Subject: Self-driving vacuum sweeper for supermarkets

Hello,

We rent cleaning machines to supermarket chains. They want their floors vacuumed during opening hours, by a machine that also guides shoppers to offers. Please design a self-driving vacuum sweeper that doubles as an advertising guide. We would take 2,000 a year and aim at 4,500 euros each, tooling included.

It should drive at 0.5 m/s, clean a path at least 300 mm wide and hold at least 3.5 litres of dust. It must run for 3 hours on the pack that our customers already own: 25.2 V, 23.7 Ah, 5 kg, 92 x 92 x 310 mm, in a keyed case. Staff change it without tools.

Aisles are tight. It must turn round within 1 m, pass a 650 mm gate and be no longer than 550 mm. It meets mats and sills of 10 mm, and ramps of 5 degrees, on which it must also stand still without power. It works indoors, in dust.

The shop puts 2 kg of goods and two A4 posters on it. The posters' lower edges should be at least 750 mm above the floor, their tops no higher than 1,300 mm. Complete with these it may weigh 45 kg; two people lift it into a van. One side should take our dust mop, which has a 6 mm rod.

Staff teach a route by pushing the machine, and wheel it away when its battery is flat. The grip should be at least 900 mm high for that, and out of the way otherwise.

It moves among shoppers, so it must notice people, shelves and steps. A knock against a shelf at full speed must not break it. It needs an emergency stop to ISO 13850, in plain reach at all times, also with the advertising on.

Kind regards

## Design

**What the shop floor asks**

I plan on 37.5 kg complete, or 368 N. The rest follows:
- Knock at full speed: ½ × 37.5 × 0.5² = 4.7 J.
- Ramp of 5 degrees: 368 × sin 5° = 32 N, or 32 × 0.065 = 2.1 N m at two wheels of 130 mm together.
- Pack: 25.2 × 23.7 = 597 Wh, so 3 hours allow 199 W on average.
- Lifting: 184 N at each of two handles.

**Turning, and keeping grip over a mat**

1. *Two driven wheels stand close to the middle, with two swivel casters behind.* The robot turns on the spot, and its farthest point, the mop clamp, sweeps a circle of 808 mm. With driven wheels at the casters' place, the nose alone would sweep about 920 mm.

2. *A third caster hangs 4 mm above the floor under the nose.* It catches the nose under braking. On the floor, it would share the wheels' load.

3. *Each wheel drive hangs on a sprung trailing arm.* With the nose caster on a 10 mm mat, the body rises by 6 × 213/349 = 3.7 mm at the wheels. Rigid wheels would lose the floor there. The arms drop by 8.3 mm, and at full drop each spring still presses the tyre down with about 63 N, to which the drive adds its own weight. The arms are 5 mm steel, because the tyre stands outside them and twists them. Two bushes on a 16 mm cross shaft take that twist.

4. *Geared brushless motors, 80 W at 25:1, with spring-applied brakes.* They give 3.75 N m each, 7.5 at peak; the ramp asks for about 1 N m each, and a 10 mm sill for up to 6.4. At 20:1 the peak would be 6, too little for the sill. At 0.5 m/s the wheels turn at 73 rpm. A planetary gear of this ratio can be pushed backwards, which teaching needs, though it pushes harder than one of 20:1. The brakes hold 3.75 N m per wheel without current. A lever behind the rear skirt frees both through one Bowden cable when the battery is flat.

**A brush that follows the floor**

5. *The brush deck trails from the same cross shaft and runs on two gauge rollers.* The bristles are bent by only 1.5 mm. On the mat, a brush fixed to the body would rise by 6 × 106/349 = 1.8 mm and stop sweeping. The deck floats 5 mm down and 16 mm up, and a pedal lifts it off a caught cord. An aluminium bar ties its two side plates, so the pedal on one side lifts both.

6. *The roller is 356 mm long and driven by a 50 W motor through a 3:1 belt.* That gives about 1,300 rpm and 0.33 N m; an estimate of the need is 0.3 N m, still to be tested. One end is sprung, so the roller comes out without tools.

7. *Seven rubber flaps with open gates close the front.* A full-width lip would push crumbs ahead of it. Gates and gaps leave 6 × 13 × 13 + 7 × 42 × 2.5 = 1,750 mm², which gives 11 m/s at 20 L/s.

8. *The bag comes before the fan.* Dust goes through a 32 mm hose into a 4 litre bag, and only filtered air reaches the fan and the two outlet filters.

**Meeting shelves and people**

9. *A lidar looks out of a slot round the front, a depth camera out of the top, and three sensors look down for steps.* The slot's floor and roof have 75 mm openings for the 62 mm lidar head, because the base plate's nose flexes over its caster.

10. *The bumper floats on springs, trips light barriers after 1.5 mm, and meets four rubber buffers after 4 mm.* Over the next 4 mm they take 4 × ½ × 190 × 4² = 6.1 J, against 4.7 J. An aluminium rail behind the bumper's low edge passes the blow to them, so the thin carrier doesn't bear it. Soft foam, 20 mm thick and 170 mm high, covers the bumper's front. Pressed to half its thickness, it takes ½ × 0.1 N/mm² × 10 mm = 0.5 mJ on each mm².

**Frame, pack and handles**

11. *Three steel plates of 3 mm on 14 mm posts carry everything.* A cast or moulded chassis would save screws, but needs a large tool to be paid from 2,000 robots a year. The price aim decides for laser-cut plates and folded brackets.

12. *The pack lies on the base plate and slides in from the rear onto a self-aligning connector.* Its 5 kg stay low. A pin and a groove admit it only the right way up.

13. *The lift handles have steel cores of 10 x 2.5 mm tube, screwed to the top shelf.* As a beam on two supports, a core sees 184 × 97/4 = 4.5 N m, or about 49 MPa. The nylon round it is only the grip.

14. *The push handle slides up by 350 mm and its bow folds over the display.* A handle fixed in its drawn-out place would make the robot 592 mm long, over the 550 mm allowed.

**Advertising above a stop button**

15. *An upturned wire basket carries the goods box.* The stop button's crown is at 655 mm and the top at 649 mm, so a box set straight on the top would press the button. The basket lifts it to 763 mm, but leaves a hand only openings of 89 x 32 mm in its ends to reach that button. A second button therefore stands in the open on the rear slope, beside the display. The two are wired in series. One contact of each drops the motor supply; the other cuts the drivers' logic and the brakes' current, so the robot stops even if the contactor sticks.

**Making it**
- Plates and brackets: laser-cut, folded where needed, with press-in nuts and studs. Bends have an inside radius of one thickness.
- Skins, bin and hood: moulded ABS or PC-ABS, with 3 mm walls on the skins. Thermoformed skins would need cheaper tools, but couldn't form the screw ledges inside.
- Grips, latches, hubs and pedal: moulded PA6-GF30, for stiffness.
- Axles, bearing housings, roller ends and sleeves: turned.
- Handle tubes: sawn or bent aluminium.
- Lips: cut from extruded EPDM. Gaskets: die-cut.
- Bought: gear motors, fan, casters, bearings, belt, hose, lidar, camera, display, computer, switches.
- One design of driver board, built three times, serves both wheels and the brush.

**Cables**
- The pack's leads run along the side of the battery bay, the positive one through a 20 A fuse above the connector; full suction draws 15 A.
- Looms climb the posts through grommets.
- The hose stretches as the deck moves.

**Assembly**
1. Fit casters, hangers, stops and floor sensors to the base plate.
2. Hang the brush deck and the wheel drives; add the pedal.
3. Add battery bay, lidar, boards and bumper.
4. Fit the middle shelf and the air path; clamp the hose while the sides are open.
5. Fit the top shelf and computer, and lay the last looms.
6. Close the covers; add handle, top, front shell, bag, filters and battery.
7. The shop's basket, box and posters come last.

For service from below, the robot lies on two rubber pads and a rubber flap at its back.

**Check against the brief**
- 0.5 m/s: met, 4,000/25 = 160 rpm against 73.
- Path: met, 356 mm. Dust: met, 4.0 L.
- 3 hours: met with a new pack only. The fan's usual speed is set for 190 W in all, which gives 597/190 = 3.14 h; at 200 W even a new pack would fall a minute short. A pack that holds less than 3 × 190 = 570 Wh misses the three hours, and full suction lasts about 1.6 h. For used packs the fan must run slower still. How much slower depends on what your customers' packs hold; the model doesn't have that setting yet. How well the robot picks up has to be tested at both speeds, the one for 190 W and the slower one.
- Given pack, changed without tools: its size fits, and door and latch open by hand. Its key and contacts are assumed; please send me a pack to set them by.
- Turning: met, 808 mm, or 842 mm with the mop arm pushed back. Gate: met, about 557 mm over pedal and mop arm. Both exclude the mop head, for which the gate leaves 650 − 557 = 93 mm; please tell me its size.
- Length: met with the handle stowed, 510 mm, or 547 mm with the mop arm knocked back. Drawn out for pushing, the handle makes it 592 mm. If your limit holds then too, the bow must lock one tooth (24 degrees) sooner, for about 528 mm.
- 10 mm mats and sills: shown for the driven wheels only, and to be tested. The bumper clears 15 mm, and a square climb from rest with half the weight on each wheel asks for 184 × 0.0346 = 6.4 N m, against 7.5 at peak. The casters' share lowers that. The tyres must also grip the sill's edge, with a friction coefficient of 34.6/(65 − 10) = 0.63; that is to be tested with dust on it. The 50 mm rear casters need a push of 20/15 = 1.33 times their load; at the same friction they may carry 118 N at most. Their load has still to be worked out, and more would need larger casters.
- 5 degree ramp: met driving, and standing without power (2.1 against 7.5 N m).
- Dust: sealed bearings at the driven wheels and the brush; to be tested.
- 2 kg of goods: carried by the basket, which stands on the robot's top and is tied to the lift handles; to be tested on the move.
- Posters: met, from 880 to 1,179 mm.
- 45 kg: met by the 37.5 kg budget; to be confirmed on the scales. Lifting by two people: about 49 MPa in the handles' cores, against 235 at yield; the whole handle is to be tested.
- Mop rod: met, clamped in 6 mm notches.
- Grip: met, about 1,040 mm when drawn out; stowed, it lies about level with the robot's top. How hard the robot is to push isn't shown; that needs the gears' back-driving torque from their maker.
- Guiding shoppers: display and computer are drawn; the software is still to be written.
- Noticing people, shelves and steps: to be tested.
- Knock: square on, the buffers take it, 6.1 J against 4.7 J. The nylon brackets that carry them are to be tested, and so is an off-centre knock. It reaches fewer buffers: three take 4.6 J, two 3.0 J. The foam takes the 4.7 − 3.0 = 1.7 J that are too much for two, once 1,700/0.5 = 3,400 mm² of it are pressed to half; a shelf post 20 mm wide does that. The buffers are stiff: they protect the robot, so people depend on the sensors, the foam and a slower approach. Within 1 m of a person the robot is to drive at 0.2 m/s, which isn't in the model yet; a knock then carries ½ × 37.5 × 0.2² = 0.75 J. Whether a child's leg can bear that has still to be worked out, and tested. If it can't, the speed must drop further, because the length leaves only 550 − 547 = 3 mm for more foam.
- Emergency stop: in reach with the advertising on, by the second button. Its crown is about 606 mm above the floor, clear of the basket, the box and the folded push handle. ISO 13850 also asks for at least performance level c of the stop circuit, which must be worked out before release. From the front the goods box and the robot's own top largely hide this button; the risk assessment must settle whether a third is needed there.
- 4,500 euros: not costed; parts, moulds and assembly must be priced before tools are ordered. Folded steel, catalogue drives and the shared driver board serve it; the many moulds work against it.
- Worn brush: with the deck set right down, the inlet shrinks to 980 mm², and coarse dirt passes less easily.

No robot should go among your shoppers before the second stop button, the foam and the slower approach to people have been tested, and the sensors have passed their tests with people and steps. The fan's speed for used packs can be settled during the trials.

design.py (build123d, millimetres) builds the pieces and their assembly, and ends with product, the parts list, where each made piece names the folder of its shop programs. Its other words: bodies: what moves as one, the first standing still; joins: how the copies of a body hold; joints: a tree, each at 0 in the pose drawn; stops: copies that meet at the end of a range; loops: pins that close a linkage; couples: gears, screws, belts and cables; followers: pushed along until they touch; rolls: how it runs on the floor; springs: their two ends; cables: drawn only; order: each copy with the way it comes from, and how far; show: about six seconds of the product at work; along: threaded on before the wire is fixed; bends: pressed aside as the other moves; limbs: a latch, tab or flap that bends as part of its piece; carries: the load of its use; yearly: how many are made in a year; spec: the ratings, loads, sizes and flows of such a product; drives: what moves each axis; tools: tool points with their payload; harnesses: wires and cables with their ends, holds and runs, cut to length. Part 1 of 6:

FILE: design.py
"""The front is -y, the robot's left is +x."""
import functools
import math

from build123d import *


SIDES = (1, -1)  # left, right
UP, DOWN, LEFT, RIGHT, BACK, FORE = (0, 0, 1), (0, 0, -1), (1, 0, 0), (-1, 0, 0), (0, 1, 0), (0, -1, 0)
FAR = 400  # reach of a trimming cut
WALL = 3
SEAM = 0.6
CLEAR = {3: 3.4, 4: 4.5, 5: 5.5, 6: 6.6, 8: 9}  # clearance holes, ISO 273
PILOT = {2.9: 2.3, 3.9: 3.1}  # pilot holes of thread-forming screws
CLINCH = {4: 5.4, 5: 6.5}  # holes of press-in nuts

# Levels above the floor
BUMPER_LOW, SKIRT_LOW, BUMPER_EDGE, CREASE, POCKET_FLOOR = 15, 55, 203, 213, 230
SHELL_LOW, CORNER_LINE, SHELL_TOP, RIM_EDGE, TOP_DECK, TOP = 270, 477, 507, 525, 535, 649
PLATE_LOW, PLATE_TOP = 97, 100
SHELF_T, MID_SHELF, TOP_SHELF = 3, 267, 496  # the shelves' upper faces

# Plans: half width, the y where it is widest, front, rear, radii of front, flank and rear, of front and rear corners
BASE_PLAN = (227.5, 40, -238, 241, 800, 3200, 620, 58, 55)
SHOULDER_PLAN = (214.5, 150, -220, 213, 700, 6000, 400, 72, 80)
BACK_PLAN = (174, 60, 0, 212, 800, 3000, 400, 20, 55)
SHELL_ROWS = {260: (214, 180, -222, 330, 700, 6000, 800, 70, 40),
              400: (214, 180, -190, 330, 700, 3600, 800, 76, 40),
              540: (210, 180, -125, 330, 800, 2200, 800, 80, 40)}

# Bumper and base covers
BUMPER_SEAM, BUMPER_END, BUMPER_LIP, BUMPER_STEP = (200, -202), -33, 20, 12
BUMPER_TRAVEL, BUMPER_SWAY, BUMPER_TRIP, APRON = 8, 2, 1.5, 204.5
FOAM_T, FOAM_Z = 20, (25, 195)  # the soft face of the bumper's front
SIDE_START, REAR_SEAM, CHEEK = -24, 178, 176
PADS, PAD_SIZE, PAD_T, PLINTH_Y = [(s * 126, 77) for s in SIDES], (38, 30), 5, 247
DOOR_X, DOOR_Z, DOOR_GAP, HINGE_SLOT = (-150, -49), (99, 204), 2.5, (15, 27)
DOOR_PIN, DOOR_MAGNET, DOOR_SWING = (-42, 232.5), (-136, 195), 102

# Bin cover, filters, lights
COVER_Z, COVER_D, COVER_HIGH, COVER_TILT = 400, 234, 246, 18
DISH_UP, DISH_D, DISH_DEEP, KNOB_D, KNOB_TRAVEL = 32, 90, 18, 40, 6
COVER_SEAT, HOOK_SEAT, HOOK_SCREWS = 5, -15.7, [(s * 20, -99) for s in SIDES]
LATCH_TOP, LATCH_TIP = -DISH_DEEP - WALL - 0.7, -14.25
FILTER_X, FILTER_Y, FILTER_Z, FILTER_TURN, FILTER_D, FILTER_NECK = 105, 190, 362, 18, 111, 92
FILTER_RIM, FILTER_CLICK, TONGUE_LEVELS = -4.4, 0.5, (300, 460)
LIGHT_T, LIGHT_W, LIGHT_FRONT_X, LIGHT_FRONT_Y, LIGHT_REAR_X = 3, 10, 85, 78, 164

# Top
TOWER_FOOT = [(0, -131.5, 500), (84, -124, 26), (118, 60, 10)]
TOWER_TOP = [(0, -129.5, 400), (66, -123.7, 20), (104, 60, 10)]
TOWER_BACK, BOW_LEDGE, RIM_SEAM = 14.5, 623, 106
WELL_Y, WELL_D, WELL_FLOOR = -50, 83, 622
CAMERA_Z, CAMERA_W, CAMERA_H, CAMERA_Y = 596, 22, 80, -129
LENSES = [(-28, 9), (-8, 11), (14, 11), (28, 9)]  # height and diameter
PANEL_TILT, PANEL_T, SCREEN_W, SCREEN_H, START_AT, SLOPE_STOP_AT = 26, 2.5, 156, 88, 78, (111, 57)
PANEL_EDGE = [(89, -66, 14), (147, 22, 60), (143, 84, 34), (0, 111, 420)]
LIFT_Y, LIFT_LEAN, LIFT_W, LIFT_T, LIFT_ROOT, LIFT_FOOT, LIFT_BEND, LIFT_SPLAY = -19, 12, 40, 24, 91, 187, 52, 8
LIFT_RISE, LIFT_CORE_D, LIFT_CORE_WALL = 101, 10, 2.5
LIFT_ROOT_AT = (LIFT_Y - LIFT_RISE * math.sin(math.radians(LIFT_LEAN)), TOP_DECK + LIFT_RISE * math.cos(math.radians(LIFT_LEAN)))
LIFT_ANKLE, LIFT_ANKLE_BEND, LIFT_THREAD, LIFT_PIN_HOLE, LIFT_STAY_X, LIFT_STAY_SCREW = 8, 25, 16, 16, 86.3, (101, LIFT_ROOT_AT[0])
CATCH_X, AERIAL_AT, SERVICE_Z, KEYS = 63, (-143, -77), 519, [(s * 52, 72) for s in SIDES]
CAMERA_DEEP, CAMERA_TAPS, CAMERA_HANG, CAMERA_SCREWS = 29, (-22.5, 22.5), 636, [(s * 47, -86) for s in SIDES]
DISPLAY_SCREWS = [(a * 89, b * 36) for a in SIDES for b in SIDES]

# Wheels
WHEEL_D, WHEEL_Y, WHEEL_IN, WHEEL_W, ARCH_D = 130, -15, 192, 32, 140
AXLE_Z, TOP_SPEED = WHEEL_D / 2, 500
CASTER_X, CASTER_Y, CASTER_D, CASTER_TRAIL, CASTER_H = 90, 184, 50, 14, 64
NOSE_CASTER_Y = -165  # stands 4 off the floor and catches the nose under braking
CASTERS = [(CASTER_X, CASTER_Y), (-CASTER_X, CASTER_Y), (0, NOSE_CASTER_Y)]

# Wheel drive, outward from the bracket's web
WEB_X, BRACKET_T, GEARBOX_L, MOTOR_L, BRAKE_L, ENCODER_L, GEAR_RATIO, TYRE_T = 157, 5, 50, 56, 18, 10, 25, 6
BRAKE_END, HOUSING_FLANGE = -GEARBOX_L - MOTOR_L - BRAKE_L, BRACKET_T + 5
GEARBOX_SCREWS = [(a * 16, b * 16) for a in SIDES for b in SIDES]
GRUBS, AXLE_BORE, BEARING_SEAT, HUB_START, HUB_END = (13, 20), 25, 31, 47, 60
CAP_HOOK_X, CAP_HOOK_W, CAP_HOOK_NECK = 45, 14, (HUB_END - WALL - 0.05, HUB_END + 3.5)
HOUSING_OUTSIDE = [(15.6, 0.5), (16, 0.9), (16, BRACKET_T), (27, BRACKET_T), (27, HOUSING_FLANGE), (18, HOUSING_FLANGE), (18, 49.5), (17.5, 50)]
HOUSING_BORE = [(14.5, 50), (13.99, 49.5), (13.99, BEARING_SEAT), (12, BEARING_SEAT), (12, 4), (13.02, 4), (13.02, 0.9), (13.4, 0.5)]
AXLE_OUTSIDE = [(7.5, 8), (8, 8.5), (8, BEARING_SEAT), (6.003, BEARING_SEAT), (6.003, HUB_END - 0.8), (5.5, HUB_END - 0.3)]

# Hand release of both brakes: a lever behind the rear skirt, between the casters, and one Bowden cable
RELEASE_RISE, RELEASE_ARM, RELEASE_SWING, RELEASE_Z = 20, 44, 8, BRAKE_END + BRAKE_L / 2
LEVER_AT, LEVER_STUDS, LEVER_L, LEVER_SWING, LEVER_DRUM = (-22, 180), [(0, s * 24) for s in SIDES], 40, 60, 11.7
BOWDEN_D, BOWDEN_DROP, BOWDEN_CLIP = 5, 6.5, (-88, 64)

# Both wheel drives and the brush deck trail from one cross shaft
SHAFT_AT, SHAFT_D, SHAFT_END, BUSH_D, EAR_X, BRACKET_LOW, WHEEL_DROP = (-110, 47), 16, WEB_X + BRACKET_T + 1.2, 18, 100, 27.7, 5
BRACKET_EYE, BRACKET_FLOOR, FLOOR_END, WEB_END, WEB_LOW, EAR_TOP = 15, BRACKET_LOW + BRACKET_T, -39, 10, 40, 50
DROP_POST, DROP_POST_L, WHEEL_SENSORS = (136, -54), 75, [(s * (WEB_X + 1.5), 15) for s in SIDES]
FLAG_END, FLAG_TOP, FORK_BEAM = 22, 92.5, 14.3  # the bracket's flag, and the light beam's depth under the base plate
HANGER_STUDS, SHAFT_CHAMFER, SPACER_D, SPACER_END = [(146, s * 15) for s in SIDES], 0.5, 20, EAR_X - 1.1

# Push handle, in its own frame: origin in the knuckle, z up the tube
TUBE_X, KNUCKLE_Y, KNUCKLE_Z, TUBE_LEAN, NOTCH = 193, 173, 559, 9, 30
OUTER_D, INNER_D, BOW_D, TUBE_WALL = 28, 22, 25, 1.5
COLLAR_TOP, COLLAR_LOW, COLLAR_D, OUTER_TOP = -35, -135, 36, -39
OUTER_LOW, INNER_LOW, SLIDER_LOW, STROKE, SLIDER_PIN = -444, -440, -430, 350, -420
LATCH_PIVOT, LATCH_BOLT, LATCH_SPRING, LATCH_OUT, LATCH_SWING = -62, -48, -75, 20.5, 15
BOLT_D, BOLT_TIP, BOLT_L, SPRING_SEAT, KNUCKLE_PIN, SLIDER_D, SLIDER_BORE, SLIDER_SLOT = 5, 9, 14, 16.8, -55.6, 24.7, 22.2, 8
BOLT_OUTSIDE = [(BOLT_D / 2 - 0.4, 0), (BOLT_D / 2, 0.4), (BOLT_D / 2, BOLT_L)]
KNUCKLE_D, KNUCKLE_W, BUTTON_D, KEY_PUSH, BOW_PIN = 52, 18, 18, 4.5, 36
KEY_TEETH, KEY_BACK, KEY_FACE, KEY_WEB, KEY_LEG, HINGE_NUT = 15, -5, 3.5, 2.5, 40, -11.3
BOW_FOLD, BOW_SWING = 70.5, 4 * 360 / KEY_TEETH  # stowed, ahead of the tube's line; opened, it leans 35 degrees back
BOW_START, BOW_KNEE, BOW_REACH, BOW_GRIP, BOW_BEND = 29, 64, 165, 110, 56

# Mop holder and pedal
MOP_PIVOT, MOP_REACH, MOP_PART, MOP_SWING = (233, 216), 69, 76, 45
MOP_WAY, MOP_SEAT = 215, 86
MOP_SCREWS = [(r * math.cos(math.radians(MOP_WAY)), r * math.sin(math.radians(MOP_WAY))) for r in (45, 61)]
MOP_WIRE, MOP_COIL_R, MOP_COIL_TURNS, MOP_COIL_PITCH, MOP_LEG = 1.6, 7.3, 4.5, 2, 14.5
PEDAL_X, PEDAL_PIVOT, PEDAL_SWING, PEDAL_RISE, PEDAL_CHEEK, PEDAL_BRACKET_Y = -200, (152, 70), 15, 5.5, 5, (142, 166)
PEDAL_STUDS = [(-176 - 8 * k - 2 * row, 220 - 5 * k - 9 * row) for row in range(2) for k in range(row, 5)]  # the pad's tread
SLEEVE_D, SLEEVE_L, LONG_SLEEVE_L = 8, 4.6, 15

# Brush deck
BRUSH_L, BRUSH_D, BRUSH_AT = 356, 63, (92, 30)  # the bristles are bent by 1.5 on the floor
BRUSH_MOTOR_AT, DECK_LIFT, DECK_SINK, LIFT_PIN = (68, 85), 4.6, 1.5, (97, 86)
GAUGE_D, GAUGE_Y, GAUGE_SET = 30, 139, 3  # the deck runs on two gauge rollers, which are set higher in their slots as the bristles wear
BRUSH_MOTOR_L, BRUSH_MOTOR_SCREWS = 70, [(s * 14.5, 0) for s in SIDES]
DECK_PIVOT_OUTSIDE = [(6, 0), (6, 19.6), (4, 19.6), (4, 22.7), (3.7, 23)]
SEAT_X, ROLLER_GAP, ROLLER_PUSH, DOG, DOG_L = 181.2, 0.7, 5, 7, 4
SEAT_LIP, SEAT_FLANGE, SEAT_FLANGE_D, SEAT_D, SEAT_SPRING = 1.5, 4.8, 46, 28, 8
SEAT_SCREWS = [(0, 18.5), (-16, -9.3), (16, -9.3)]
BEARING_END, PAIR_END = SEAT_LIP + 7, SEAT_LIP + 14
BRUSH_SEATS = {"Drive seat": (10.996, PAIR_END), "Idle seat": (11.03, BEARING_END + SEAT_SPRING)}  # radius of the bore, and the circlip's place
DRIVE_STUB, STUB_FLAT, PULLEY_GRUB, BELT_SET = 36.8, 9, 13.5, 3
GUARD_X, GUARD_EAR, GUARD_SCREWS = (191.5, 221), 7, [(LIFT_PIN[0], 73), LIFT_PIN]
TRAY_X, TRAY_TOP, TRAY_MOUTH, TRAY_BEAD_L, TRAY_BEADS = 160, 29, 32, 70, [(s * 115, 40) for s in SIDES]
HOOD_X, HOOD_LOW, HOOD_TOP, ARM_SEAT, ARM_FACE, SPIGOT_TOP, CUFF_Z = 186, 7, 65, 71, 189, 135, (113, 158)
SOLE_LOW, SOLE_FRONT, SOLE_STEP, SOLE_EDGE, SOLE_WINDOW, RAMP_FOOT, RAMP_TIP = 5.5, 13, (64, 73), 28, (60, 122), 23, (8, 22)
SOLE_T = HOOD_LOW - SOLE_LOW
TRAY_LOW, TRAY_SILL = SOLE_FRONT + SOLE_T, 24
LIP_FOOT, FRONT_GAP, FLAP_Y, FLAP_L, FLAP_GATE, FLAPS = 5, 2.5, 45, 42, 13, 7
SIDE_LIP_Y = (SOLE_STEP[1] + 1, SOLE_WINDOW[1])
HOOD_SCREWS = [(152, 115), (170, 115)]
DECK_BAR_AT, DECK_BAR_SECTION, DECK_BAR_THREAD, DECK_BAR_EAR = (132.5, 46), (8, 25, 1), 9, (139, 60)
DECK_BAR_SCREWS = [(0, s * 8) for s in SIDES]
SOLE_SCREWS = [(s * 150, 130) for s in SIDES] + [(s * 172, 36) for s in SIDES]
SOLE_SEATS = [(x, y, SOLE_FRONT if y < SOLE_STEP[0] else SOLE_LOW) for x, y in SOLE_SCREWS]
BELT_PITCH, BELT_X, BELT_W, SMALL_TEETH, BIG_TEETH = 3, 201.5, 9, 14, 42

# Air path
BIN_Z, BIN_D, BIN_MOUTH, BIN_FRONT, BAG_BACK, BULKHEAD_Y = 385, 200, 184, -138, 16.5, 30
SHELL_SCREWS = [(s * x, z) for s in SIDES for x, z in ((75, 472), (108, 420))]
BIN_SCREWS = [(-50, 450), (15, 462), (70, 355), (35, 315)]
INLET, FAN_AT, HOSE_BORE, HOSE_D, PLENUM_Y = (56, 430), (-35, FILTER_Z), 32, 38, 122
FAN_SCREWS = [(FAN_AT[0] + s * 80, FILTER_Z) for s in SIDES]
FAN_D, FAN_COLLAR_BORE, FAN_NOZZLE, FAN_L, FAN_BACK, PLENUM_GROMMET = 110, 107, 52, 86, 125, (100, 325)
EXHAUST_SCREWS = [(FAN_AT[0] + x, FAN_AT[1] + z) for x, z in ((0, -52), (-45, 26), (45, 26))]
PLENUM_SCREWS, PLENUM_SEAT = [(a * 100, FILTER_Z + b * 80) for b in SIDES for a in SIDES], 183

# Frame and what stands on it
POST_D, POST_THREAD = 14, 14
LOWER_POSTS = [(s * x, y) for s in SIDES for x, y in ((172, -16), (160, 150))]
UPPER_POSTS = [(s * 150, y) for s in SIDES for y in (-33, 75)]
HAT_H, HAT_STUDS = 29, [(a * 35, b * 14) for a in SIDES for b in SIDES]
PACK_X, PACK_W, PACK_Y = -98, 92, (-102, 208)
PACK_KEY, KEY_PIN_L, PACK_GROOVE = (PACK_X + 25, 196), 10, 8
BAY_SCREWS, PACK_LATCH_STUDS = [(PACK_X + s * 58, y) for s in SIDES for y in (-80, 127)], [(0, 148), (0, 160)]
DOCK_Y, DOCK_Z, DOCK_SCREWS = -116, 46, [(PACK_X + s * 20, -132) for s in SIDES]
FUSE_Z, FUSE_DEEP, FUSE_LEADS, FUSE_SCREWS = 78, 14, 10, [(s * 23, 0) for s in SIDES]
BACKUP_AT, BACKUP_SIZE = (146, -72), (38, 68, 20)
STRAP_SCREWS = [(BACKUP_AT[0] + s * 30, BACKUP_AT[1]) for s in SIDES]
LIDAR_Y, LIDAR_SEAT, LIDAR_SCREWS = -168, 160, [(a * 22, b * 20) for a in SIDES for b in SIDES]
LIDAR_FEET = [(a * 50, LIDAR_Y + b * 17) for a in SIDES for b in SIDES]
LIDAR_ROOM = 75  # in the slot's floor and roof: the lidar nods with the base plate's nose over a mat, in a stop and in a knock
CARRIER_Z, CARRIER_FRONT, SPRING_X, SPRING_Y = 108, -230.3, 150, (-170, -142)
RAIL_R, RAIL_T, RAIL_H, RAIL_TURN, RAIL_LEAN = 796.4, 6, 40, 12, 0.52  # the rail lies on the inside of the bumper's front
BUFFER_Z, BUFFER_D, BUFFER_L, BUFFER_STUD, BUFFER_GAP = 40, 25, 20, 12, 4
NOSE_STOP_TURNS, NOSE_STOP_L, NOSE_STOP_T, NOSE_STOP_HOLES, NOSE_STOP_DRAFT = (5.4, 9.7), 55, 4, [(0, 12), (0, 45)], 0.6
GUIDES = [(s * x, y) for s in SIDES for x, y in ((105, -197), (187, -110))]
STOP_SCREWS = [(a * SPRING_X + b * 9, SPRING_Y[1] - 13) for a in SIDES for b in SIDES]
FLANK_STOP, FLANK_STUDS, FLANK_SENSOR = (192, -124), [(0, -16), (0, -38)], (15, -28)
CLIFFS = [(0, -212), *((s * (FLANK_STOP[0] + FLANK_SENSOR[0]), FLANK_STOP[1] + FLANK_SENSOR[1]) for s in SIDES)]  # ahead of the nose caster and of each tyre
BUMP_SENSORS, SENSOR_SCREWS, SENSOR_FOOT = [(s * SPRING_X, -123) for s in SIDES], [(s * 15, 0) for s in SIDES], 3.5
FLANK_TAPS = [(s * FLANK_SENSOR[0], FLANK_SENSOR[1] + u) for s in SIDES for u, _ in SENSOR_SCREWS]
FRONT_LEDGES, FLANK_LEDGES = [(s * x, y) for s in SIDES for x, y in ((75, -218), (135, -210))], [(205, -150), (208, -92)]
SKIRT_LEDGES, SHOULDER_LEDGES = [(215, 130)], [(198, 0), (200, 60)]
REAR_LOW_LEDGES, REAR_TOP_LEDGES, BACK_LEDGES = [(-15, 226), (90, 220)], [(s * 150, 168) for s in SIDES], [(s * 125, 176) for s in SIDES]
FOOT_SCREWS, COLLAR_SCREW, CHAIN_AT = [(-PEDAL_X, 148), (-PEDAL_X, 161)], (TUBE_X, 120), (12, 200)
DECK_SCREWS = [(0, -108), (125, -68), (-125, -68)]
TOP_SCREWS = [(s * x, y) for s in SIDES for x, y in ((108, -88), (176, -36), (184, 22), (182, 92))]
BULKHEAD_SCREWS, BULKHEAD_HEAD = [(x, BULKHEAD_Y + 17) for x in (-120, 95, 120)], [(s * 55, BULKHEAD_Y - 15) for s in SIDES]
COMPUTER_Y, COMPUTER_SCREWS = 85, [(a * 78, b * 38) for a in SIDES for b in SIDES]
USB_PORTS, PORT_Z, FAN_SOCKET = (40, -10, -50, 15), 14, 26
GROMMET_HOLE, PLATE_GROMMETS, SHELF_GROMMETS = 26, [(0, -15), (95, -155)], [(126, -22), (126, 92)]

# Boards: size, screw holes, and the place of each copy
STANDOFF_D, STANDOFF_H, BOARD_T = 4.2, 12, 1.6
LOW_BOARDS, HIGH_BOARDS = PLATE_LOW + STANDOFF_H, TOP_SHELF - SHELF_T + STANDOFF_H
BOARDS = {
    "Power board": dict(size=(150, 76), holes=[(a * 70, b * 33) for a in SIDES for b in SIDES], places=[Pos(64, 172, LOW_BOARDS)]),
    "Motion board": dict(size=(130, 76), holes=[(a * 60, b * 33) for a in SIDES for b in SIDES], places=[Pos(40, -90, LOW_BOARDS)]),
    "Driver board": dict(size=(60, 44), holes=[(a * 25, b * 17) for a in SIDES for b in SIDES],
                         places=[Location((62, -14, LOW_BOARDS), 180), Location((-3, 45, LOW_BOARDS), -90), Location((130, 12, LOW_BOARDS), 180)]),
    "Top board": dict(size=(200, 32), holes=[(s * 60, -3) for s in SIDES], places=[Pos(0, 168, HIGH_BOARDS)]),
    "Light board": dict(size=(70, 20), holes=[(s * 20, -4) for s in SIDES], places=[Location((s * 150, -84, HIGH_BOARDS), 180 + s * 45) for s in SIDES]),
}

# Pins of the plugs, from pin 1 on
PINS = {
    "battery": ["GND", "BAT"],
    "fan": ["+24F", "+24F", "FAN_PWM", "GND", "GND", "FAN_TACHO"],
    "supply": ["+24M", "+24M", "+5V", "ENABLE", "+24S", "GND", "GND", "FAN_PWM", "FAN_TACHO"],
    "main switch": ["SWITCHED", "FUSED"],
    "stop": ["+24L", "COIL", "+24L", "CLEAR"],
    "computer": ["+12V", "GND"],
    "driver": ["+24M", "COMMAND", "RUN", "GND", "REPLY", "+24S"],
    "motor": ["U", "HALL_A", "HALL_B", "HALL_C", "+5V", "+24S", "W", "V", "ENC_A", "ENC_B", "GND", "BRAKE"],
    "cliff": ["+5V", "GND", "CLIFF1", "+5V", "GND", "CLIFF2", "+5V", "GND", "CLIFF3"],
    "bumper": ["+5V", "GND", "BUMP1", "+5V", "GND", "BUMP2"],
    "drop": ["+5V", "GND", "DROP1", "+5V", "GND", "DROP2"],
    "backup": ["CELL", "GND"],
    "loom": ["+5V", "GND", "TX", "RX", "BACKUP", "START", "LIGHT1", "LIGHT2", "LIGHT3"],
    "serial": ["GND", "TX", "RX", "BACKUP", "KEY1", "KEY2"],
    "start": ["START", "GND"],
    "key": ["KEY", "GND"],
    "light": ["+5V", "LAMP"],
}

# Coil springs: wire, outside, active coils, free and fitted length
SPRINGS = {"Bumper spring": (0.8, 9, 10, 36, 28), "Knob spring": (0.7, 6.6, 10, 28, 22), "Latch spring": (0.5, 4.5, 6, 12, 9.2), "Key spring": (1.1, 19, 4, 26, 16),
           "Wheel spring": (2, 16, 15, 97, round(PLATE_LOW - BRACKET_FLOOR, 1))}

# The shop's display
DISPLAY_Y, BASKET_W, BASKET_DEEP, BASKET_H, HOOP_D, WIRE_D, WIRE_PITCH = -63, 198, 124, 114, 5, 2.5, 29
HOOP_LEVELS, SHORT_WIRES = (2.5, 40, 77.5, 105), [k * WIRE_PITCH for k in range(-3, 4)]
LONG_WIRES = (-46, 46)  # between them each end has a hand hole of 89 x 32, level with the stop button
BOX_W, BOX_DEEP, BOX_H, BOX_DRAFT, BOX_TIES = 256, 144, 116, 4, (-2 * WIRE_PITCH, 2 * WIRE_PITCH)
POSTER_W, POSTER_H = 210, 300  # A4, laminated
STAY_SPAN, STAY_SCREWS = (40, 400), [(s * POSTER_W / 2, z) for s in SIDES for z in (52, 102)]
PRICE_CARD, NOTE_CARD, CARD_T = (140, 60.5), (122, 82), 0.5
EYE_AT, EYE_W, EYE_H, EYE_CURL, BROW_AT = (175, 396), 122, 126, 220, (154, 477)
NOTICE_Z, NOTICE_D, NOTICE_CURL = 422, 155, 790

# Frames in which slanted groups are drawn
PANEL = Location((0, 105.5, 601.5), (-PANEL_TILT, 0, 0))
COVER = Location((0, SHELL_ROWS[COVER_Z][2], COVER_Z), (90 - COVER_TILT, 0, 0))
FILTERS = [Pos(s * FILTER_X, FILTER_Y, FILTER_Z) * Rot(0, 0, -s * FILTER_TURN) * Rot(-90, 0, 90 - 90 * s) for s in SIDES]
HANDLE = Location((0, KNUCKLE_Y, KNUCKLE_Z), (-TUBE_LEAN, 0, 0))
TUBES = [HANDLE * Pos(s * TUBE_X, 0, 0) for s in SIDES]
OUTWARD = [tube * Rot(0, 0, 90 - 90 * s) for tube, s in zip(TUBES, SIDES)]  # x points away from the robot
BOW = HANDLE * Rot(BOW_FOLD, 0, 0)
LIFT = Location((0, LIFT_Y, TOP_DECK), (LIFT_LEAN, 0, 0))
AXLES = [Plane((s * WEB_X, WHEEL_Y, AXLE_Z), x_dir=(0, s, 0), z_dir=(s, 0, 0)).location for s in SIDES]
BRAKES = [axle * Rot(0, 0, 90 - s * (90 - RELEASE_RISE)) for axle, s in zip(AXLES, SIDES)]  # x runs back along the stirrup's arm
STIRRUPS = [brake * Pos(0, 0, RELEASE_Z) for brake in BRAKES]
LEVER = Pos(*LEVER_AT, PLATE_LOW)
FRONT_ARC = Pos(0, BASE_PLAN[2] + BASE_PLAN[4])
NOSE_STOPS = [FRONT_ARC * Rot(0, 0, s * turn) * Pos(0, RAIL_T + BUFFER_GAP + BUFFER_L - RAIL_R) for s in SIDES for turn in NOSE_STOP_TURNS]
BRUSH_ENDS = [Plane((s * SEAT_X, *BRUSH_AT), x_dir=(0, s, 0), z_dir=(s, 0, 0)).location for s in SIDES]
BRUSH = Plane((ROLLER_PUSH / 2, *BRUSH_AT), x_dir=(0, 1, 1), z_dir=LEFT).location
BRUSH_MOTOR = Plane((HOOD_X, *BRUSH_MOTOR_AT), x_dir=BACK, z_dir=LEFT).location
FAN = Plane((FAN_AT[0], FAN_BACK - FAN_L, FAN_AT[1]), x_dir=LEFT, z_dir=BACK).location
KNOB = COVER * Pos(0, DISH_UP, 0.05 - DISH_DEEP)
MOP = Pos(*MOP_PIVOT)
BASKET = Pos(0, DISPLAY_Y, TOP)
BOX = BASKET * Pos(0, 0, BASKET_H)
BOX_FRONT, BOX_REAR = (BOX * Rot(0, 0, a) * Pos(0, -BOX_DEEP / 2, 0) * Rot(90 + BOX_DRAFT, 0, 0) for a in (0, 180))


# ---------------------------------------------------------------- Features

def sin(degrees):
    return math.sin(math.radians(degrees))


def cos(degrees):
    return math.cos(math.radians(degrees))


def tan(degrees):
    return math.tan(math.radians(degrees))


def polar(radius, degrees, about=(0, 0)):
    return about[0] + radius * cos(degrees), about[1] + radius * sin(degrees)


def level(axis, value):
    """The sketch plane across an axis. Its coordinates are (y, z) for x, (x, z) for y and (x, y) for z."""
    return {"x": Plane.YZ.offset(value), "y": Plane.XZ.offset(-value), "z": Plane.XY.offset(value)}[axis]


def facing(point, way):
    """The place at a point whose z axis looks along way."""
    return Plane(point, z_dir=way).location


def rect(u0, u1, v0, v1, radius=0):
    return [(u0, v0, radius), (u1, v0, radius), (u1, v1, radius), (u0, v1, radius)]


def centred(width, height, radius=0, at=(0, 0)):
    return rect(at[0] - width / 2, at[0] + width / 2, at[1] - height / 2, at[1] + height / 2, radius)


def both(half):
    """Corners of one side, and their mirror images."""
    return [*half, *((-c[0], *c[1:]) for c in reversed(half) if c[0])]


def rounded_path(corners, inset=0, closed=True):
    """Lines and arcs through corners (u, v, radius), moved by inset to the left of the way round."""
    points, edges, stops = [Vector(c[0], c[1]) for c in corners], [], []
    for k, (point, corner) in enumerate(zip(points, corners)):
        come = (point - points[k - 1] if closed or k else points[1] - point).normalized()
        go = (points[(k + 1) % len(points)] - point).normalized() if closed or k < len(points) - 1 else come
        turn = math.atan2(come.cross(go).Z, come.dot(go))
        inward = Vector(0, 0, 1).cross(come + go).normalized()
        point = point + inward * inset / math.cos(turn / 2)
        if len(corner) > 2 and corner[2]:
            radius = max(corner[2] - inset * math.copysign(1, turn), 0.3)
            leg, rise = radius * math.tan(abs(turn) / 2), radius * (1 / math.cos(turn / 2) - 1)
            stops.append((point - come * leg, point + inward * math.copysign(rise, turn), point + go * leg))
        else:
            stops.append((point,))
    for stop, following in zip(stops, stops[1:] + stops[:closed]):
        if len(stop) > 1:
            edges.append(Edge.make_three_point_arc(*stop))
        if (following[0] - stop[-1]).length > 1e-6:
            edges.append(Edge.make_line(stop[-1], following[0]))
    return Wire(edges)


def outline(corners, inset=0):
    """A closed outline, whichever way round its corners are given."""
    area = sum(a[0] * b[1] - a[1] * b[0] for a, b in zip(corners, [*corners[1:], corners[0]]))
    return rounded_path(corners if area > 0 else corners[::-1], inset)


def lofted(sections, axis="z", ruled=True):
    """A solid through sections (outline, level)."""
    return Solid.make_loft([level(axis, value) * wire for wire, value in sections], ruled)


def prism(corners, start, end, axis="z", draft=0, inset=0):
    """An extrusion that has its size at start, and narrows toward end by the draft angle."""
    if draft:
        return lofted([(outline(corners, inset), start), (outline(corners, inset + abs(end - start) * tan(draft)), end)], axis)
    return Solid.extrude(level(axis, start) * Face(outline(corners, inset)), level(axis, end).origin - level(axis, start).origin)


def block(x0, x1, y0, y1, z0, z1):
    return prism(rect(x0, x1, y0, y1), z0, z1)


def turned(profile, at=(0, 0), axis="z"):
    """A revolved profile of corners (radius, level, edge radius)."""
    face = Plane.XZ * Face(outline([(c[0], -c[1] if axis == "y" else c[1], *c[2:]) for c in profile]))
    return level(axis, 0) * Pos(*at) * Solid.revolve(face, 360, Axis.Z)


def rod(d, start, end, at=(0, 0), axis="z", draft=0):
    """A pin, boss or hole of diameter d at start, which narrows toward end by the draft angle."""
    return turned([(0, start), (d / 2, start), (d / 2 - abs(end - start) * tan(draft), end), (0, end)], at, axis)


def ring(outside, bore, start, end, at=(0, 0), axis="z"):
    return turned(rect(bore / 2, outside / 2, start, end), at, axis)


def swept(path, d, bore=0):
    """Round stock or tube along a path."""
    end = Plane(path.position_at(0), z_dir=path.tangent_at(0))
    solid = Solid.sweep(Face(Wire.make_circle(d / 2, end)), path)
    return solid.cut(Solid.sweep(Face(Wire.make_circle(bore / 2, end)), path)) if bore else solid


def folded(line, thickness, axis, start, end):
    """Sheet bent along its middle line, with an inside radius of one thickness."""
    corners = [line[0], *((*p, 1.5 * thickness) for p in line[1:-1]), line[-1]]
    a, b = (rounded_path(corners, s * thickness / 2, closed=False) for s in SIDES)
    rim = Wire([*a.edges(), *b.edges(), Edge.make_line(a @ 0, b @ 0), Edge.make_line(a @ 1, b @ 1)])
    return Solid.extrude(level(axis, start) * Face(rim), level(axis, end).origin - level(axis, start).origin)


def join(*solids):
    add(solids)


def cut(*solids):
    add(solids, mode=Mode.SUBTRACT)


def keep(solid):
    add(solid, mode=Mode.INTERSECT)


def holes(d, points, start, end, axis="z", draft=0):
    cut(*(rod(d, start, end, p, axis, draft) for p in points))


def pilots(screw, points, mouth, floor, axis="z"):
    """Cored holes for thread-forming screws."""
    holes(PILOT[screw] + 0.1, points, mouth, floor, axis, draft=0.55)


def common(a, b):
    return Compound(a.intersect(b).solids())


def mirrored(part):
    """The right-hand piece of a left-hand one."""
    with BuildPart() as other:
        add(part.mirror(Plane.YZ))
    return other.part


# ---------------------------------------------------------------- The skin

def plan(sizes, inset=0):
    """A plan of eight tangent arcs: front, flanks, rear and four corners."""
    half, widest, front, rear, r_front, r_flank, r_rear, corner_front, corner_rear = sizes
    flank, ends = Vector(half - r_flank, widest), []
    for centre, radius, corner, way in ((Vector(0, front + r_front), r_front, corner_front, 1), (Vector(0, rear - r_rear), r_rear, corner_rear, -1)):
        span, unit = (flank - centre).length, (flank - centre).normalized()
        along = ((radius - corner) ** 2 - (r_flank - corner) ** 2 + span ** 2) / (2 * span)
        hub = centre + unit * along + Vector(-unit.Y, unit.X) * way * math.sqrt((radius - corner) ** 2 - along ** 2)
        a, b = (hub - centre).normalized(), (hub - flank).normalized()
        ends.append([hub + n * (corner - inset) for n in (a, (a + b).normalized(), b)][::way])
    waist = flank + ((ends[0][2] + ends[1][0]) / 2 - flank).normalized() * (r_flank - inset)
    left = [*ends[0], waist, *ends[1]]
    points = [*left, Vector(0, rear - inset), *(Vector(-p.X, p.Y) for p in reversed(left)), Vector(0, front + inset), left[0]]
    return Wire([Edge.make_three_point_arc(*points[k:k + 3]) for k in range(0, 16, 2)])


def shell_plan(z):
    """The white shell's plan at any height, on a parabola through its rows."""
    weights = [math.prod((z - other) / (row - other) for other in SHELL_ROWS if other != row) for row in SHELL_ROWS]
    return [sum(w * v for w, v in zip(weights, column)) for column in zip(*SHELL_ROWS.values())]


@functools.cache
def shell_skin(inset=0):
    return lofted([(plan(shell_plan(z), inset), z) for z in (240, 400, 560)], ruled=False)


@functools.cache
def back_skin(inset=0):
    return lofted([(plan(BACK_PLAN, inset), z) for z in (240, 560)])


@functools.cache
def bumper_skin(inset=0):
    """Upright, with a broad chamfer on top."""
    return lofted([(plan(BASE_PLAN, inset), -20), (plan(BASE_PLAN, inset + 2), BUMPER_EDGE - 0.6 * inset), (plan(BASE_PLAN, 29), CREASE + 5 - 1.15 * inset)])


@functools.cache
def base_skin(inset=0):
    """Upright to the crease, then a shoulder that runs in to the white shell, with a pocket for each handle tube."""
    skin = lofted([(plan(BASE_PLAN, inset), 20), (plan(BASE_PLAN, inset), CREASE), (plan(SHOULDER_PLAN, inset), SHELL_LOW + 1), (plan(SHOULDER_PLAN, inset), 300)])
    pockets = [prism([(s * (CHEEK - inset), 80), (s * (CHEEK - inset - 3), 250), (s * 300, 250), (s * 300, 80)], 200, FAR) for s in SIDES]
    floor = prism(both([(CHEEK - 10, POCKET_FLOOR - inset), (FAR, POCKET_FLOOR - inset - 6), (FAR, TOP)]), 70, FAR, "y", draft=-0.7)
    return skin.cut(*(common(common(p, floor), behind_notch(inset, flare=2)) for p in pockets))


def behind_notch(ahead=0, flare=0):
    """All behind the face that runs down ahead of the handle tubes. Flare turns that face outward, for draft."""
    edge = -NOTCH - ahead
    return HANDLE * prism(both([(CHEEK - 10, edge), (FAR, edge - (FAR - CHEEK) * tan(flare)), (FAR, FAR)]), -FAR, FAR)


def ahead_of_seams(gap):
    """The bumper's front, between its two upright seams."""
    x, y = BUMPER_SEAM
    return prism(both([(x + 80, -FAR), (x + 80, y - 80), (x - 60, y + 60)]), -FAR, FAR, inset=gap)


def ledge(screw, low, way, skin):
    """A ledge inside a cover, with an open slot for an M4 screw. Way is the angle in plan at which the wall lies."""
    plate = prism([(-7, -9), (40, -11), (40, 11), (-7, 9), (-7, 2.5), (2.3, 2.2, 2), (2.3, -2.2, 2), (-7, -2.5)], low - 1, low + WALL + 1)
    taper = prism(rect(-20, 20, low, low + WALL), -8, 41, "x", draft=-0.55, inset=0.16)
    return common(Pos(*screw) * Rot(0, 0, way) * common(plate, taper), skin)


@functools.cache
def top_skin(inset=0):
    """Rim, camera tower with its well, and display pod."""
    low, deck, top = SHELL_TOP - 12, TOP_DECK - inset, TOP - inset
    edge = RIM_EDGE - 0.4 * inset
    front = lofted([(plan(shell_plan(low), inset), low), (plan(shell_plan(edge), inset), edge), (plan(shell_plan(RIM_EDGE - 14), 9 + 0.5 * inset), deck)])
    back = lofted([(plan(BACK_PLAN, inset - 1), low), (plan(BACK_PLAN, inset), edge), (plan(BACK_PLAN, 6 + 0.5 * inset), deck)])
    front = common(front, prism(rect(-FAR, FAR, -FAR, 135), low - 1, TOP, draft=2, inset=inset))
    foot, crown = both(TOWER_FOOT), both(TOWER_TOP)
    tower = lofted([(outline(foot, inset), RIM_EDGE), (outline(crown, inset), TOP - 3 - 0.4 * inset), (outline(crown, 3 + 0.4 * inset), top)])
    roots = prism(rect(-LIFT_ROOT, LIFT_ROOT, -65, -16, 5), RIM_EDGE, top, draft=0.55, inset=inset - 1.05)
    slope = PANEL * Pos(0, 0, -PANEL_T - inset) * outline(both(PANEL_EDGE), inset - 3)
    pod_foot = Pos(0, 0, RIM_EDGE) * outline(both([(104, -12, 14), (163, 62, 60), (158, 180, 42), (0, 210, 420)]), inset)
    skin = front.fuse(back, tower, roots, Solid.make_loft([pod_foot, slope], True))
    groove = [(TOWER_BACK - 1 - inset, TOP + 5), (TOWER_BACK - inset, BOW_LEDGE - inset, 8 + inset), (43 + inset, BOW_LEDGE - inset), (44 + inset, TOP + 5)]
    skin = skin.cut(prism(groove, -FAR, FAR, "x")).cut(PANEL * block(-FAR, FAR, -84, 20, -PANEL_T - inset, 60))
    return skin.cut(rod(WELL_D + 2 + 2 * inset, TOP + 5, WELL_FLOOR - inset, (0, WELL_Y), draft=12)).clean()


# ---------------------------------------------------------------- Bumper and base covers

def within_lip():
    return lofted([(plan(BASE_PLAN, BUMPER_LIP), z) for z in (BUMPER_EDGE - 10, FAR)])


def bumper_wall():
    with BuildPart() as wall:
        add(bumper_skin())
        cut(bumper_skin(WALL))
        cut(within_lip())
        keep(block(-FAR, FAR, -FAR, BUMPER_END, BUMPER_LOW, FAR))
    return wall.part


def make_bumper_front():
    with BuildPart() as bumper:
        add(bumper_wall())
        keep(ahead_of_seams(SEAM))
        join(*(ledge(p, CARRIER_Z - WALL, -90, bumper_skin(1)) for p in FRONT_LEDGES))
    return bumper.part


@functools.cache
def make_left_bumper():
    with BuildPart() as bumper:
        add(bumper_wall())
        cut(ahead_of_seams(-SEAM), block(-FAR, 0, -FAR, FAR, 0, FAR))
        for drop in (0, (WHEEL_Y - SHAFT_AT[0]) * sin(WHEEL_DROP)):
            cut(rod(ARCH_D, 200, 240, (WHEEL_Y - BUMPER_TRAVEL / 2, AXLE_Z - drop), "x", draft=-2))
        cut(prism([(-FAR, 0), (-140, 0), (-152, BUMPER_LOW + BUMPER_STEP), (-FAR, BUMPER_LOW + BUMPER_STEP)], 180, 240, "x", draft=-1))
        join(*(ledge(p, CARRIER_Z - WALL, 0, bumper_skin(1)) for p in FLANK_LEDGES))
    return bumper.part


def make_right_bumper():
    return mirrored(make_left_bumper())


def tube_slot():
    return prism([(170, 103), (209, 105, 12), (209, 152, 20), (170, 172)], POCKET_FLOOR - 7, POCKET_FLOOR + 2)


@functools.cache
def side_cover():
    with BuildPart() as cover:
        add(base_skin())
        cut(base_skin(WALL))
        keep(block(REAR_SEAM + SEAM, FAR, SIDE_START, FAR, SKIRT_LOW, SHELL_LOW))
        cut(rod(ARCH_D, 200, 240, (WHEEL_Y, AXLE_Z), "x", draft=-2))
        cut(tube_slot())
        join(*(ledge(p, PLATE_LOW - WALL, 0, base_skin(1)) for p in SKIRT_LEDGES))
        join(*(ledge(p, MID_SHELF, 0, base_skin(1)) for p in SHOULDER_LEDGES))
    return cover.part


def make_left_cover():
    with BuildPart() as cover:
        add(side_cover())
        cut(prism(rect(172, 240, 40, PLATE_LOW + 1, 3), 175, 240, "x", draft=-1))  # the mop bracket passes here
    return cover.part


def make_right_cover():
    with BuildPart() as cover:
        add(mirrored(side_cover()))
        cut(prism([(130, 40), (138, 84, 6), (165, 86, 6), (176, 119, 8), (250, 119), (250, 40)], -170, -240, "x", draft=-1))  # room for a foot on the pedal
    return cover.part


def door_opening():
    """With a slot above and below, through which the door's hinge lugs swing."""
    (x0, x1), (z0, z1), (wide, high) = DOOR_X, DOOR_Z, HINGE_SLOT
    return [(x0, z0, 4), (x1 + wide, z0, 1), (x1 + wide, z0 + high, 1), (x1, z0 + high, 1), (x1, z1 - high, 1), (x1 + wide, z1 - high, 1), (x1 + wide, z1, 1), (x0, z1, 4)]


def rear_cover_body(inset=0):
    """The skin, with a plinth for each rest pad."""
    return base_skin(inset).fuse(*(prism(centred(*PAD_SIZE, 4, at), PLINTH_Y - inset, 210, "y", draft=-6, inset=inset - 1) for at in PADS))


def make_rear_cover():
    with BuildPart() as cover:
        add(rear_cover_body())
        cut(rear_cover_body(WALL))
        keep(block(-REAR_SEAM, REAR_SEAM, 100, FAR, SKIRT_LOW, SHELL_LOW))
        cut(prism(door_opening(), 230, 250, "y", draft=-1), prism(door_opening(), 230, 212, "y", draft=1))
        cut(prism(rect(DOOR_X[0] - 6, DOOR_X[0] + 2, 141, 159, 2), 212, 250, "y", draft=-1).cut(base_skin(1)))  # a dent beside the door's finger notch
        cut(prism(rect(DOOR_X[1] - 2, DOOR_X[1] + 8, DOOR_Z[0] + 5, DOOR_Z[1] - 5), 212, 250, "y", draft=-1).cut(base_skin(1)))  # a sunk strip along the hinge
        cut(prism([(-152, 40), (-158, 84, 6), (-172, 119, 4), (-200, 119), (-200, 40)], 200, 250, "y", draft=-1))  # the pedal
        join(*(ledge(p, PLATE_LOW - WALL, 90, base_skin(1)) for p in REAR_LOW_LEDGES))
        join(*(ledge(p, MID_SHELF - SHELF_T - WALL, 90, base_skin(1)) for p in REAR_TOP_LEDGES))
    return cover.part


def make_rest_pad():
    """When its brush is serviced, the robot lies on these two and on the port flap, with its covers 2 clear of the floor."""
    with BuildPart() as pad:
        with BuildSketch():
            RectangleRounded(*PAD_SIZE, 4)
        extrude(amount=PAD_T)
    return pad.part


def door_lug_layers():
    return [prism(rect(DOOR_X[0], 0, z, z + WALL), DOOR_PIN[1] + 12, DOOR_PIN[1] - 5, "y", draft=0.6) for z in (PLATE_TOP + 0.4, PLATE_TOP + PACK_W - 0.5)]


def make_battery_door():
    """Its pin stands 10 beside the pack; fully open, door, lugs and magnet stay 6 clear of the pack's way."""
    (x0, x1), (z0, z1), (px, py) = DOOR_X, DOOR_Z, DOOR_PIN
    edge = x1 - DOOR_GAP
    with BuildPart() as door:
        add(prism([(x0 + 1, z0 + 1.2, 3), (edge, z0 + 1.2), (edge, z1 - 1), (x0 + 1, z1 - 1, 3)], 212, 250, "y"))
        keep(base_skin())
        cut(base_skin(WALL))
        cut(prism(rect(x0 - 2, x0 + 7, 141, 159, 2), 212, 250, "y"))  # finger notch
        lug = prism([(edge - 8, py + 4), (edge - 7, py + 1), (px - 2, py - 3.6, 3), (px + 3.6, py - 3.6, 3.5), (px + 3.6, py + 3.5, 3.4), (edge, py + 5)], z0, z1)
        join(*(common(lug, layer) for layer in door_lug_layers()))
        holes(3.2, [DOOR_PIN], z0, z1)
        join(common(rod(12, 230, 214, DOOR_MAGNET, "y", draft=1), base_skin(1)))  # the magnet's seat
        cut(rod(8.1, 213, 216.7, DOOR_MAGNET, "y"), rod(6, 216, 222, DOOR_MAGNET, "y", draft=1))
    return door.part


def lidar_deck_body(inset=0):
    """The floor of the lidar slot, the collar round the lidar and the wall behind it, solid from below."""
    edge = lofted([(Pos(0, BUMPER_TRAVEL - 1) * plan(BASE_PLAN, BUMPER_LIP + inset + more), z) for z, more in ((190, BUMPER_SWAY + 0.3), (230, BUMPER_SWAY + 1.1))])
    floor = block(-FAR, FAR, -FAR, FAR, 150, CREASE - inset)
    apron = block(-FAR, FAR, -FAR, FAR, 150, APRON - inset)  # the bumper's lip slides over it
    wall = prism(both([(48, -124, 40), (260, -14), (260, 100)]), APRON - 5, MID_SHELF - SHELF_T - inset, draft=4, inset=inset)
    collar = turned([(0, 200), (58, 200), (58, CREASE - 2 - inset), (40, CREASE + 6 - inset), (0, CREASE + 6 - inset)], (0, LIDAR_Y))
    return apron.fuse(common(floor.fuse(collar), edge), wall)


def make_lidar_deck():
    seat = MID_SHELF - SHELF_T
    with BuildPart() as deck:
        add(lidar_deck_body())
        cut(lidar_deck_body(WALL))
        keep(lofted([(plan(BASE_PLAN, BUMPER_LIP + 1), z) for z in (150, FAR)]))
        cut(block(-FAR, FAR, SIDE_START - 1, FAR, 0, FAR), prism(both([(44, -97, 20), (186, -23), (186, 100)]), 0, FAR))
        cut(*(block(s * 203, s * FAR, -55, 0, 0, FAR) for s in SIDES))  # room for the bumper's sway
        holes(LIDAR_ROOM, [(0, LIDAR_Y)], CREASE + 10, 150, draft=-0.6)
        join(*(rod(8.5, seat - 1, seat - 14, p, draft=1) for p in DECK_SCREWS))
        pilots(3.9, DECK_SCREWS, seat, seat - 12)
    return deck.part


# ---------------------------------------------------------------- White shells

def front_shell_body(inset=0):
    """The skin, less the seat of the bin cover."""
    seat = rod(COVER_D + 3 + 2 * inset, -100, -FAR, (0, COVER_Z), "y").cut(shell_skin(COVER_SEAT + inset))
    return shell_skin(inset).cut(seat)


def shell_wells():
    return [rod(8.2, BIN_FRONT - WALL, -230, p, "y", draft=-0.7) for p in SHELL_SCREWS]


def tongue_place(z):
    """Where the front shell's inner face ends at the handle's notch, at that height."""
    half, widest, *_, r_flank = shell_plan(z)[:6]
    y = KNUCKLE_Y - (NOTCH + WALL + SEAM) / cos(TUBE_LEAN) + (z - KNUCKLE_Z) * tan(TUBE_LEAN)
    return half - (widest - y) ** 2 / (2 * r_flank) - WALL, y


def flank_rib(side, z):
    """A rib inside a flank of the front shell. It ends in a tongue that enters the rear shell's flange."""
    x, y = tongue_place(z)
    corners = [(x - 4, y + 5), (x - 3.2, y + 6), (x - 1.1, y + 6), (x - 0.4, y + 5), (x - 0.3, y - 0.5), (x + 2, y - 0.5), (x + 2, y - 200), (x - 5.9, y - 200)]
    wedge = prism([(y + 6, z - 0.8), (y + 6, z + 0.8), (y - 200, z + 2.7), (y - 200, z - 2.7)], -FAR, FAR, "x")
    return common(common(prism([(side * u, v) for u, v in corners], z - 5, z + 5), wedge), shell_skin(1.4))


def make_front_shell():
    r, end = BIN_D / 2, BIN_FRONT - 2
    with BuildPart() as shell:
        add(front_shell_body())
        cut(front_shell_body(WALL))
        keep(block(-FAR, FAR, -FAR, FAR, SHELL_LOW, SHELL_TOP))
        cut(behind_notch(WALL + SEAM))
        collar = turned([(r, end), (r + 2, end), (r + 3, end - 100), (r - 1, end - 100)], (0, BIN_Z), "y")  # meets the bin
        join(*(common(s, shell_skin(COVER_SEAT + 1.4)) for s in (collar, *(rod(13, BIN_FRONT, -230, p, "y", draft=-0.7) for p in SHELL_SCREWS))))
        cut(rod(BIN_MOUTH, -130, -FAR, (0, BIN_Z), "y"), *shell_wells())
        holes(CLEAR[4], SHELL_SCREWS, BIN_FRONT + 1, BIN_FRONT - 5, "y")
        join(*(flank_rib(s, z) for s in SIDES for z in TONGUE_LEVELS))
    return shell.part


def rear_shell_body(inset=0):
    """The back, with a flange to each side, the two filter wells and the dimple of the main switch."""
    ears = block(-FAR, FAR, 40, 200, 240, 560).cut(behind_notch(inset))
    r = FILTER_D / 2 + 1 + 0.6 * inset
    wells = [place * turned([(0, -5 - inset), (r, -5 - inset), (r + 12, 15 - inset), (0, 15 - inset)]) for place in FILTERS]
    dimple = turned([(0, 206 - inset), (14 + inset / 2, 206 - inset), (24 + inset / 2, 218 - inset), (0, 218 - inset)], (0, FILTER_Z), "y")
    return back_skin(inset).fuse(ears).cut(*wells, dimple)


def filter_port(place):
    """The hole behind a filter cover, with three gaps for its bayonet lugs."""
    gaps = [Rot(0, 0, a) * Face(outline(rect(0, FILTER_NECK / 2 + 4, -8, 8))) for a in (30, 150, 270)]
    port = Face(Wire.make_circle(FILTER_NECK / 2 + 0.6)).fuse(*gaps).clean().face()
    return Solid.extrude(Pos(0, -3, 0) * place * Pos(0, 0, -5 - WALL / 2) * port, (0, 6, 0))


def bayonet_catches(place):
    """Behind a filter port, each lug of the cover clicks over a ramp and meets a stop."""
    r, back = FILTER_NECK / 2 + 1.2, -5 - WALL
    frames = [place * Rot(0, 0, a) for a in (0, 120, 240)]
    ramp = prism([(6.1, back + 0.5), (6.1, back), (6.5, back - FILTER_CLICK), (7.5, back - FILTER_CLICK), (11, back), (11, back + 0.5)], r, r + 4, "x")
    stop = Pos(0, 0, back + 0.3) * Face(outline(rect(r, r + 4, -9.2, -7)))
    return [solid for frame in frames for solid in (frame * ramp, Solid.extrude(frame * stop, (0, -2.6, 0)))]

def make_rear_shell():
    with BuildPart() as shell:
        add(rear_shell_body())
        cut(rear_shell_body(WALL))
        keep(block(-FAR, FAR, 60, FAR, SHELL_LOW, SHELL_TOP))
        keep(shell_skin())
        cut(*(filter_port(place) for place in FILTERS))
        line = prism(centred(70, 0.6, at=(145, CORNER_LINE)), 150, BACK_PLAN[3], "y").cut(back_skin(0.4))  # a fine line round each corner
        cut(line, line.mirror(Plane.YZ))
        holes(19.2, [(0, FILTER_Z)], 195, 215, "y")  # 19 mm panel switch
        cut(*(block(s * TUBE_X - 10, s * TUBE_X + 10, 110, 140, TOP_SHELF - 1, FAR + TOP) for s in SIDES))  # the collars' lugs pass here
        join(*(ledge(p, TOP_SHELF, 90, back_skin(1)) for p in BACK_LEDGES))
        join(*(catch for place in FILTERS for catch in bayonet_catches(place)))
        join(*(common(rod(8, PLENUM_SEAT, BACK_PLAN[3], p, "y", draft=-1), back_skin(1)) for p in PLENUM_SCREWS))  # the exhaust housing is screwed to these
        pilots(3.9, PLENUM_SCREWS, PLENUM_SEAT, PLENUM_SEAT + 13, "y")
        for z in TONGUE_LEVELS:  # slots for the front shell's tongues
            x, y = tongue_place(z)
            cut(*(prism(centred(4.2, 2.2, at=(s * (x - 2.2), z)), y - 1, y + 6, "y") for s in SIDES))
    return shell.part


def bin_cover_body(inset=0):
    """The shell's skin with the dish in it, in the cover's frame."""
    r, floor = DISH_D / 2 + 0.8 * inset, -DISH_DEEP - inset
    dish = turned([(0, floor), (r - 9, floor, 7 + inset), (r + 3, floor + 24), (0, floor + 24)], (0, DISH_UP))
    return (COVER.inverse() * shell_skin(inset)).cut(dish)


def knob_slot():
    return rect(-6.2, 6.2, DISH_UP - 11 - KNOB_TRAVEL, DISH_UP + 11, 2)


def make_bin_cover():
    back = -DISH_DEEP - WALL
    with BuildPart() as cover:
        with BuildSketch():
            with Locations((0, 3.8)):
                Ellipse(COVER_D / 2, COVER_HIGH / 2)
        extrude(amount=40, both=True)
        keep(bin_cover_body())
        cut(bin_cover_body(WALL))
        cut(prism(knob_slot(), back - 1, 0))
        inside = COVER.inverse() * shell_skin(1)
        join(*(common(rod(8, HOOK_SEAT, 0, p, draft=-1), inside) for p in HOOK_SCREWS))
        pilots(2.9, HOOK_SCREWS, HOOK_SEAT, HOOK_SEAT + 7)
        join(common(prism(both([(5.5, -38), (5.5, -30), (3.7, -30), (3.7, -36)]), -27, 0, draft=-0.5), inside))  # the spring's seat
        join(*(common(rod(3.5, tip, 0, (s * x, y), draft=-1), inside) for s in SIDES for x, y, tip in ((89.5, -12, -21.5), (25, 78.6, -14.5), (45, -92.9, -15.5))))  # pegs centre it in the mouth
    return cover.part
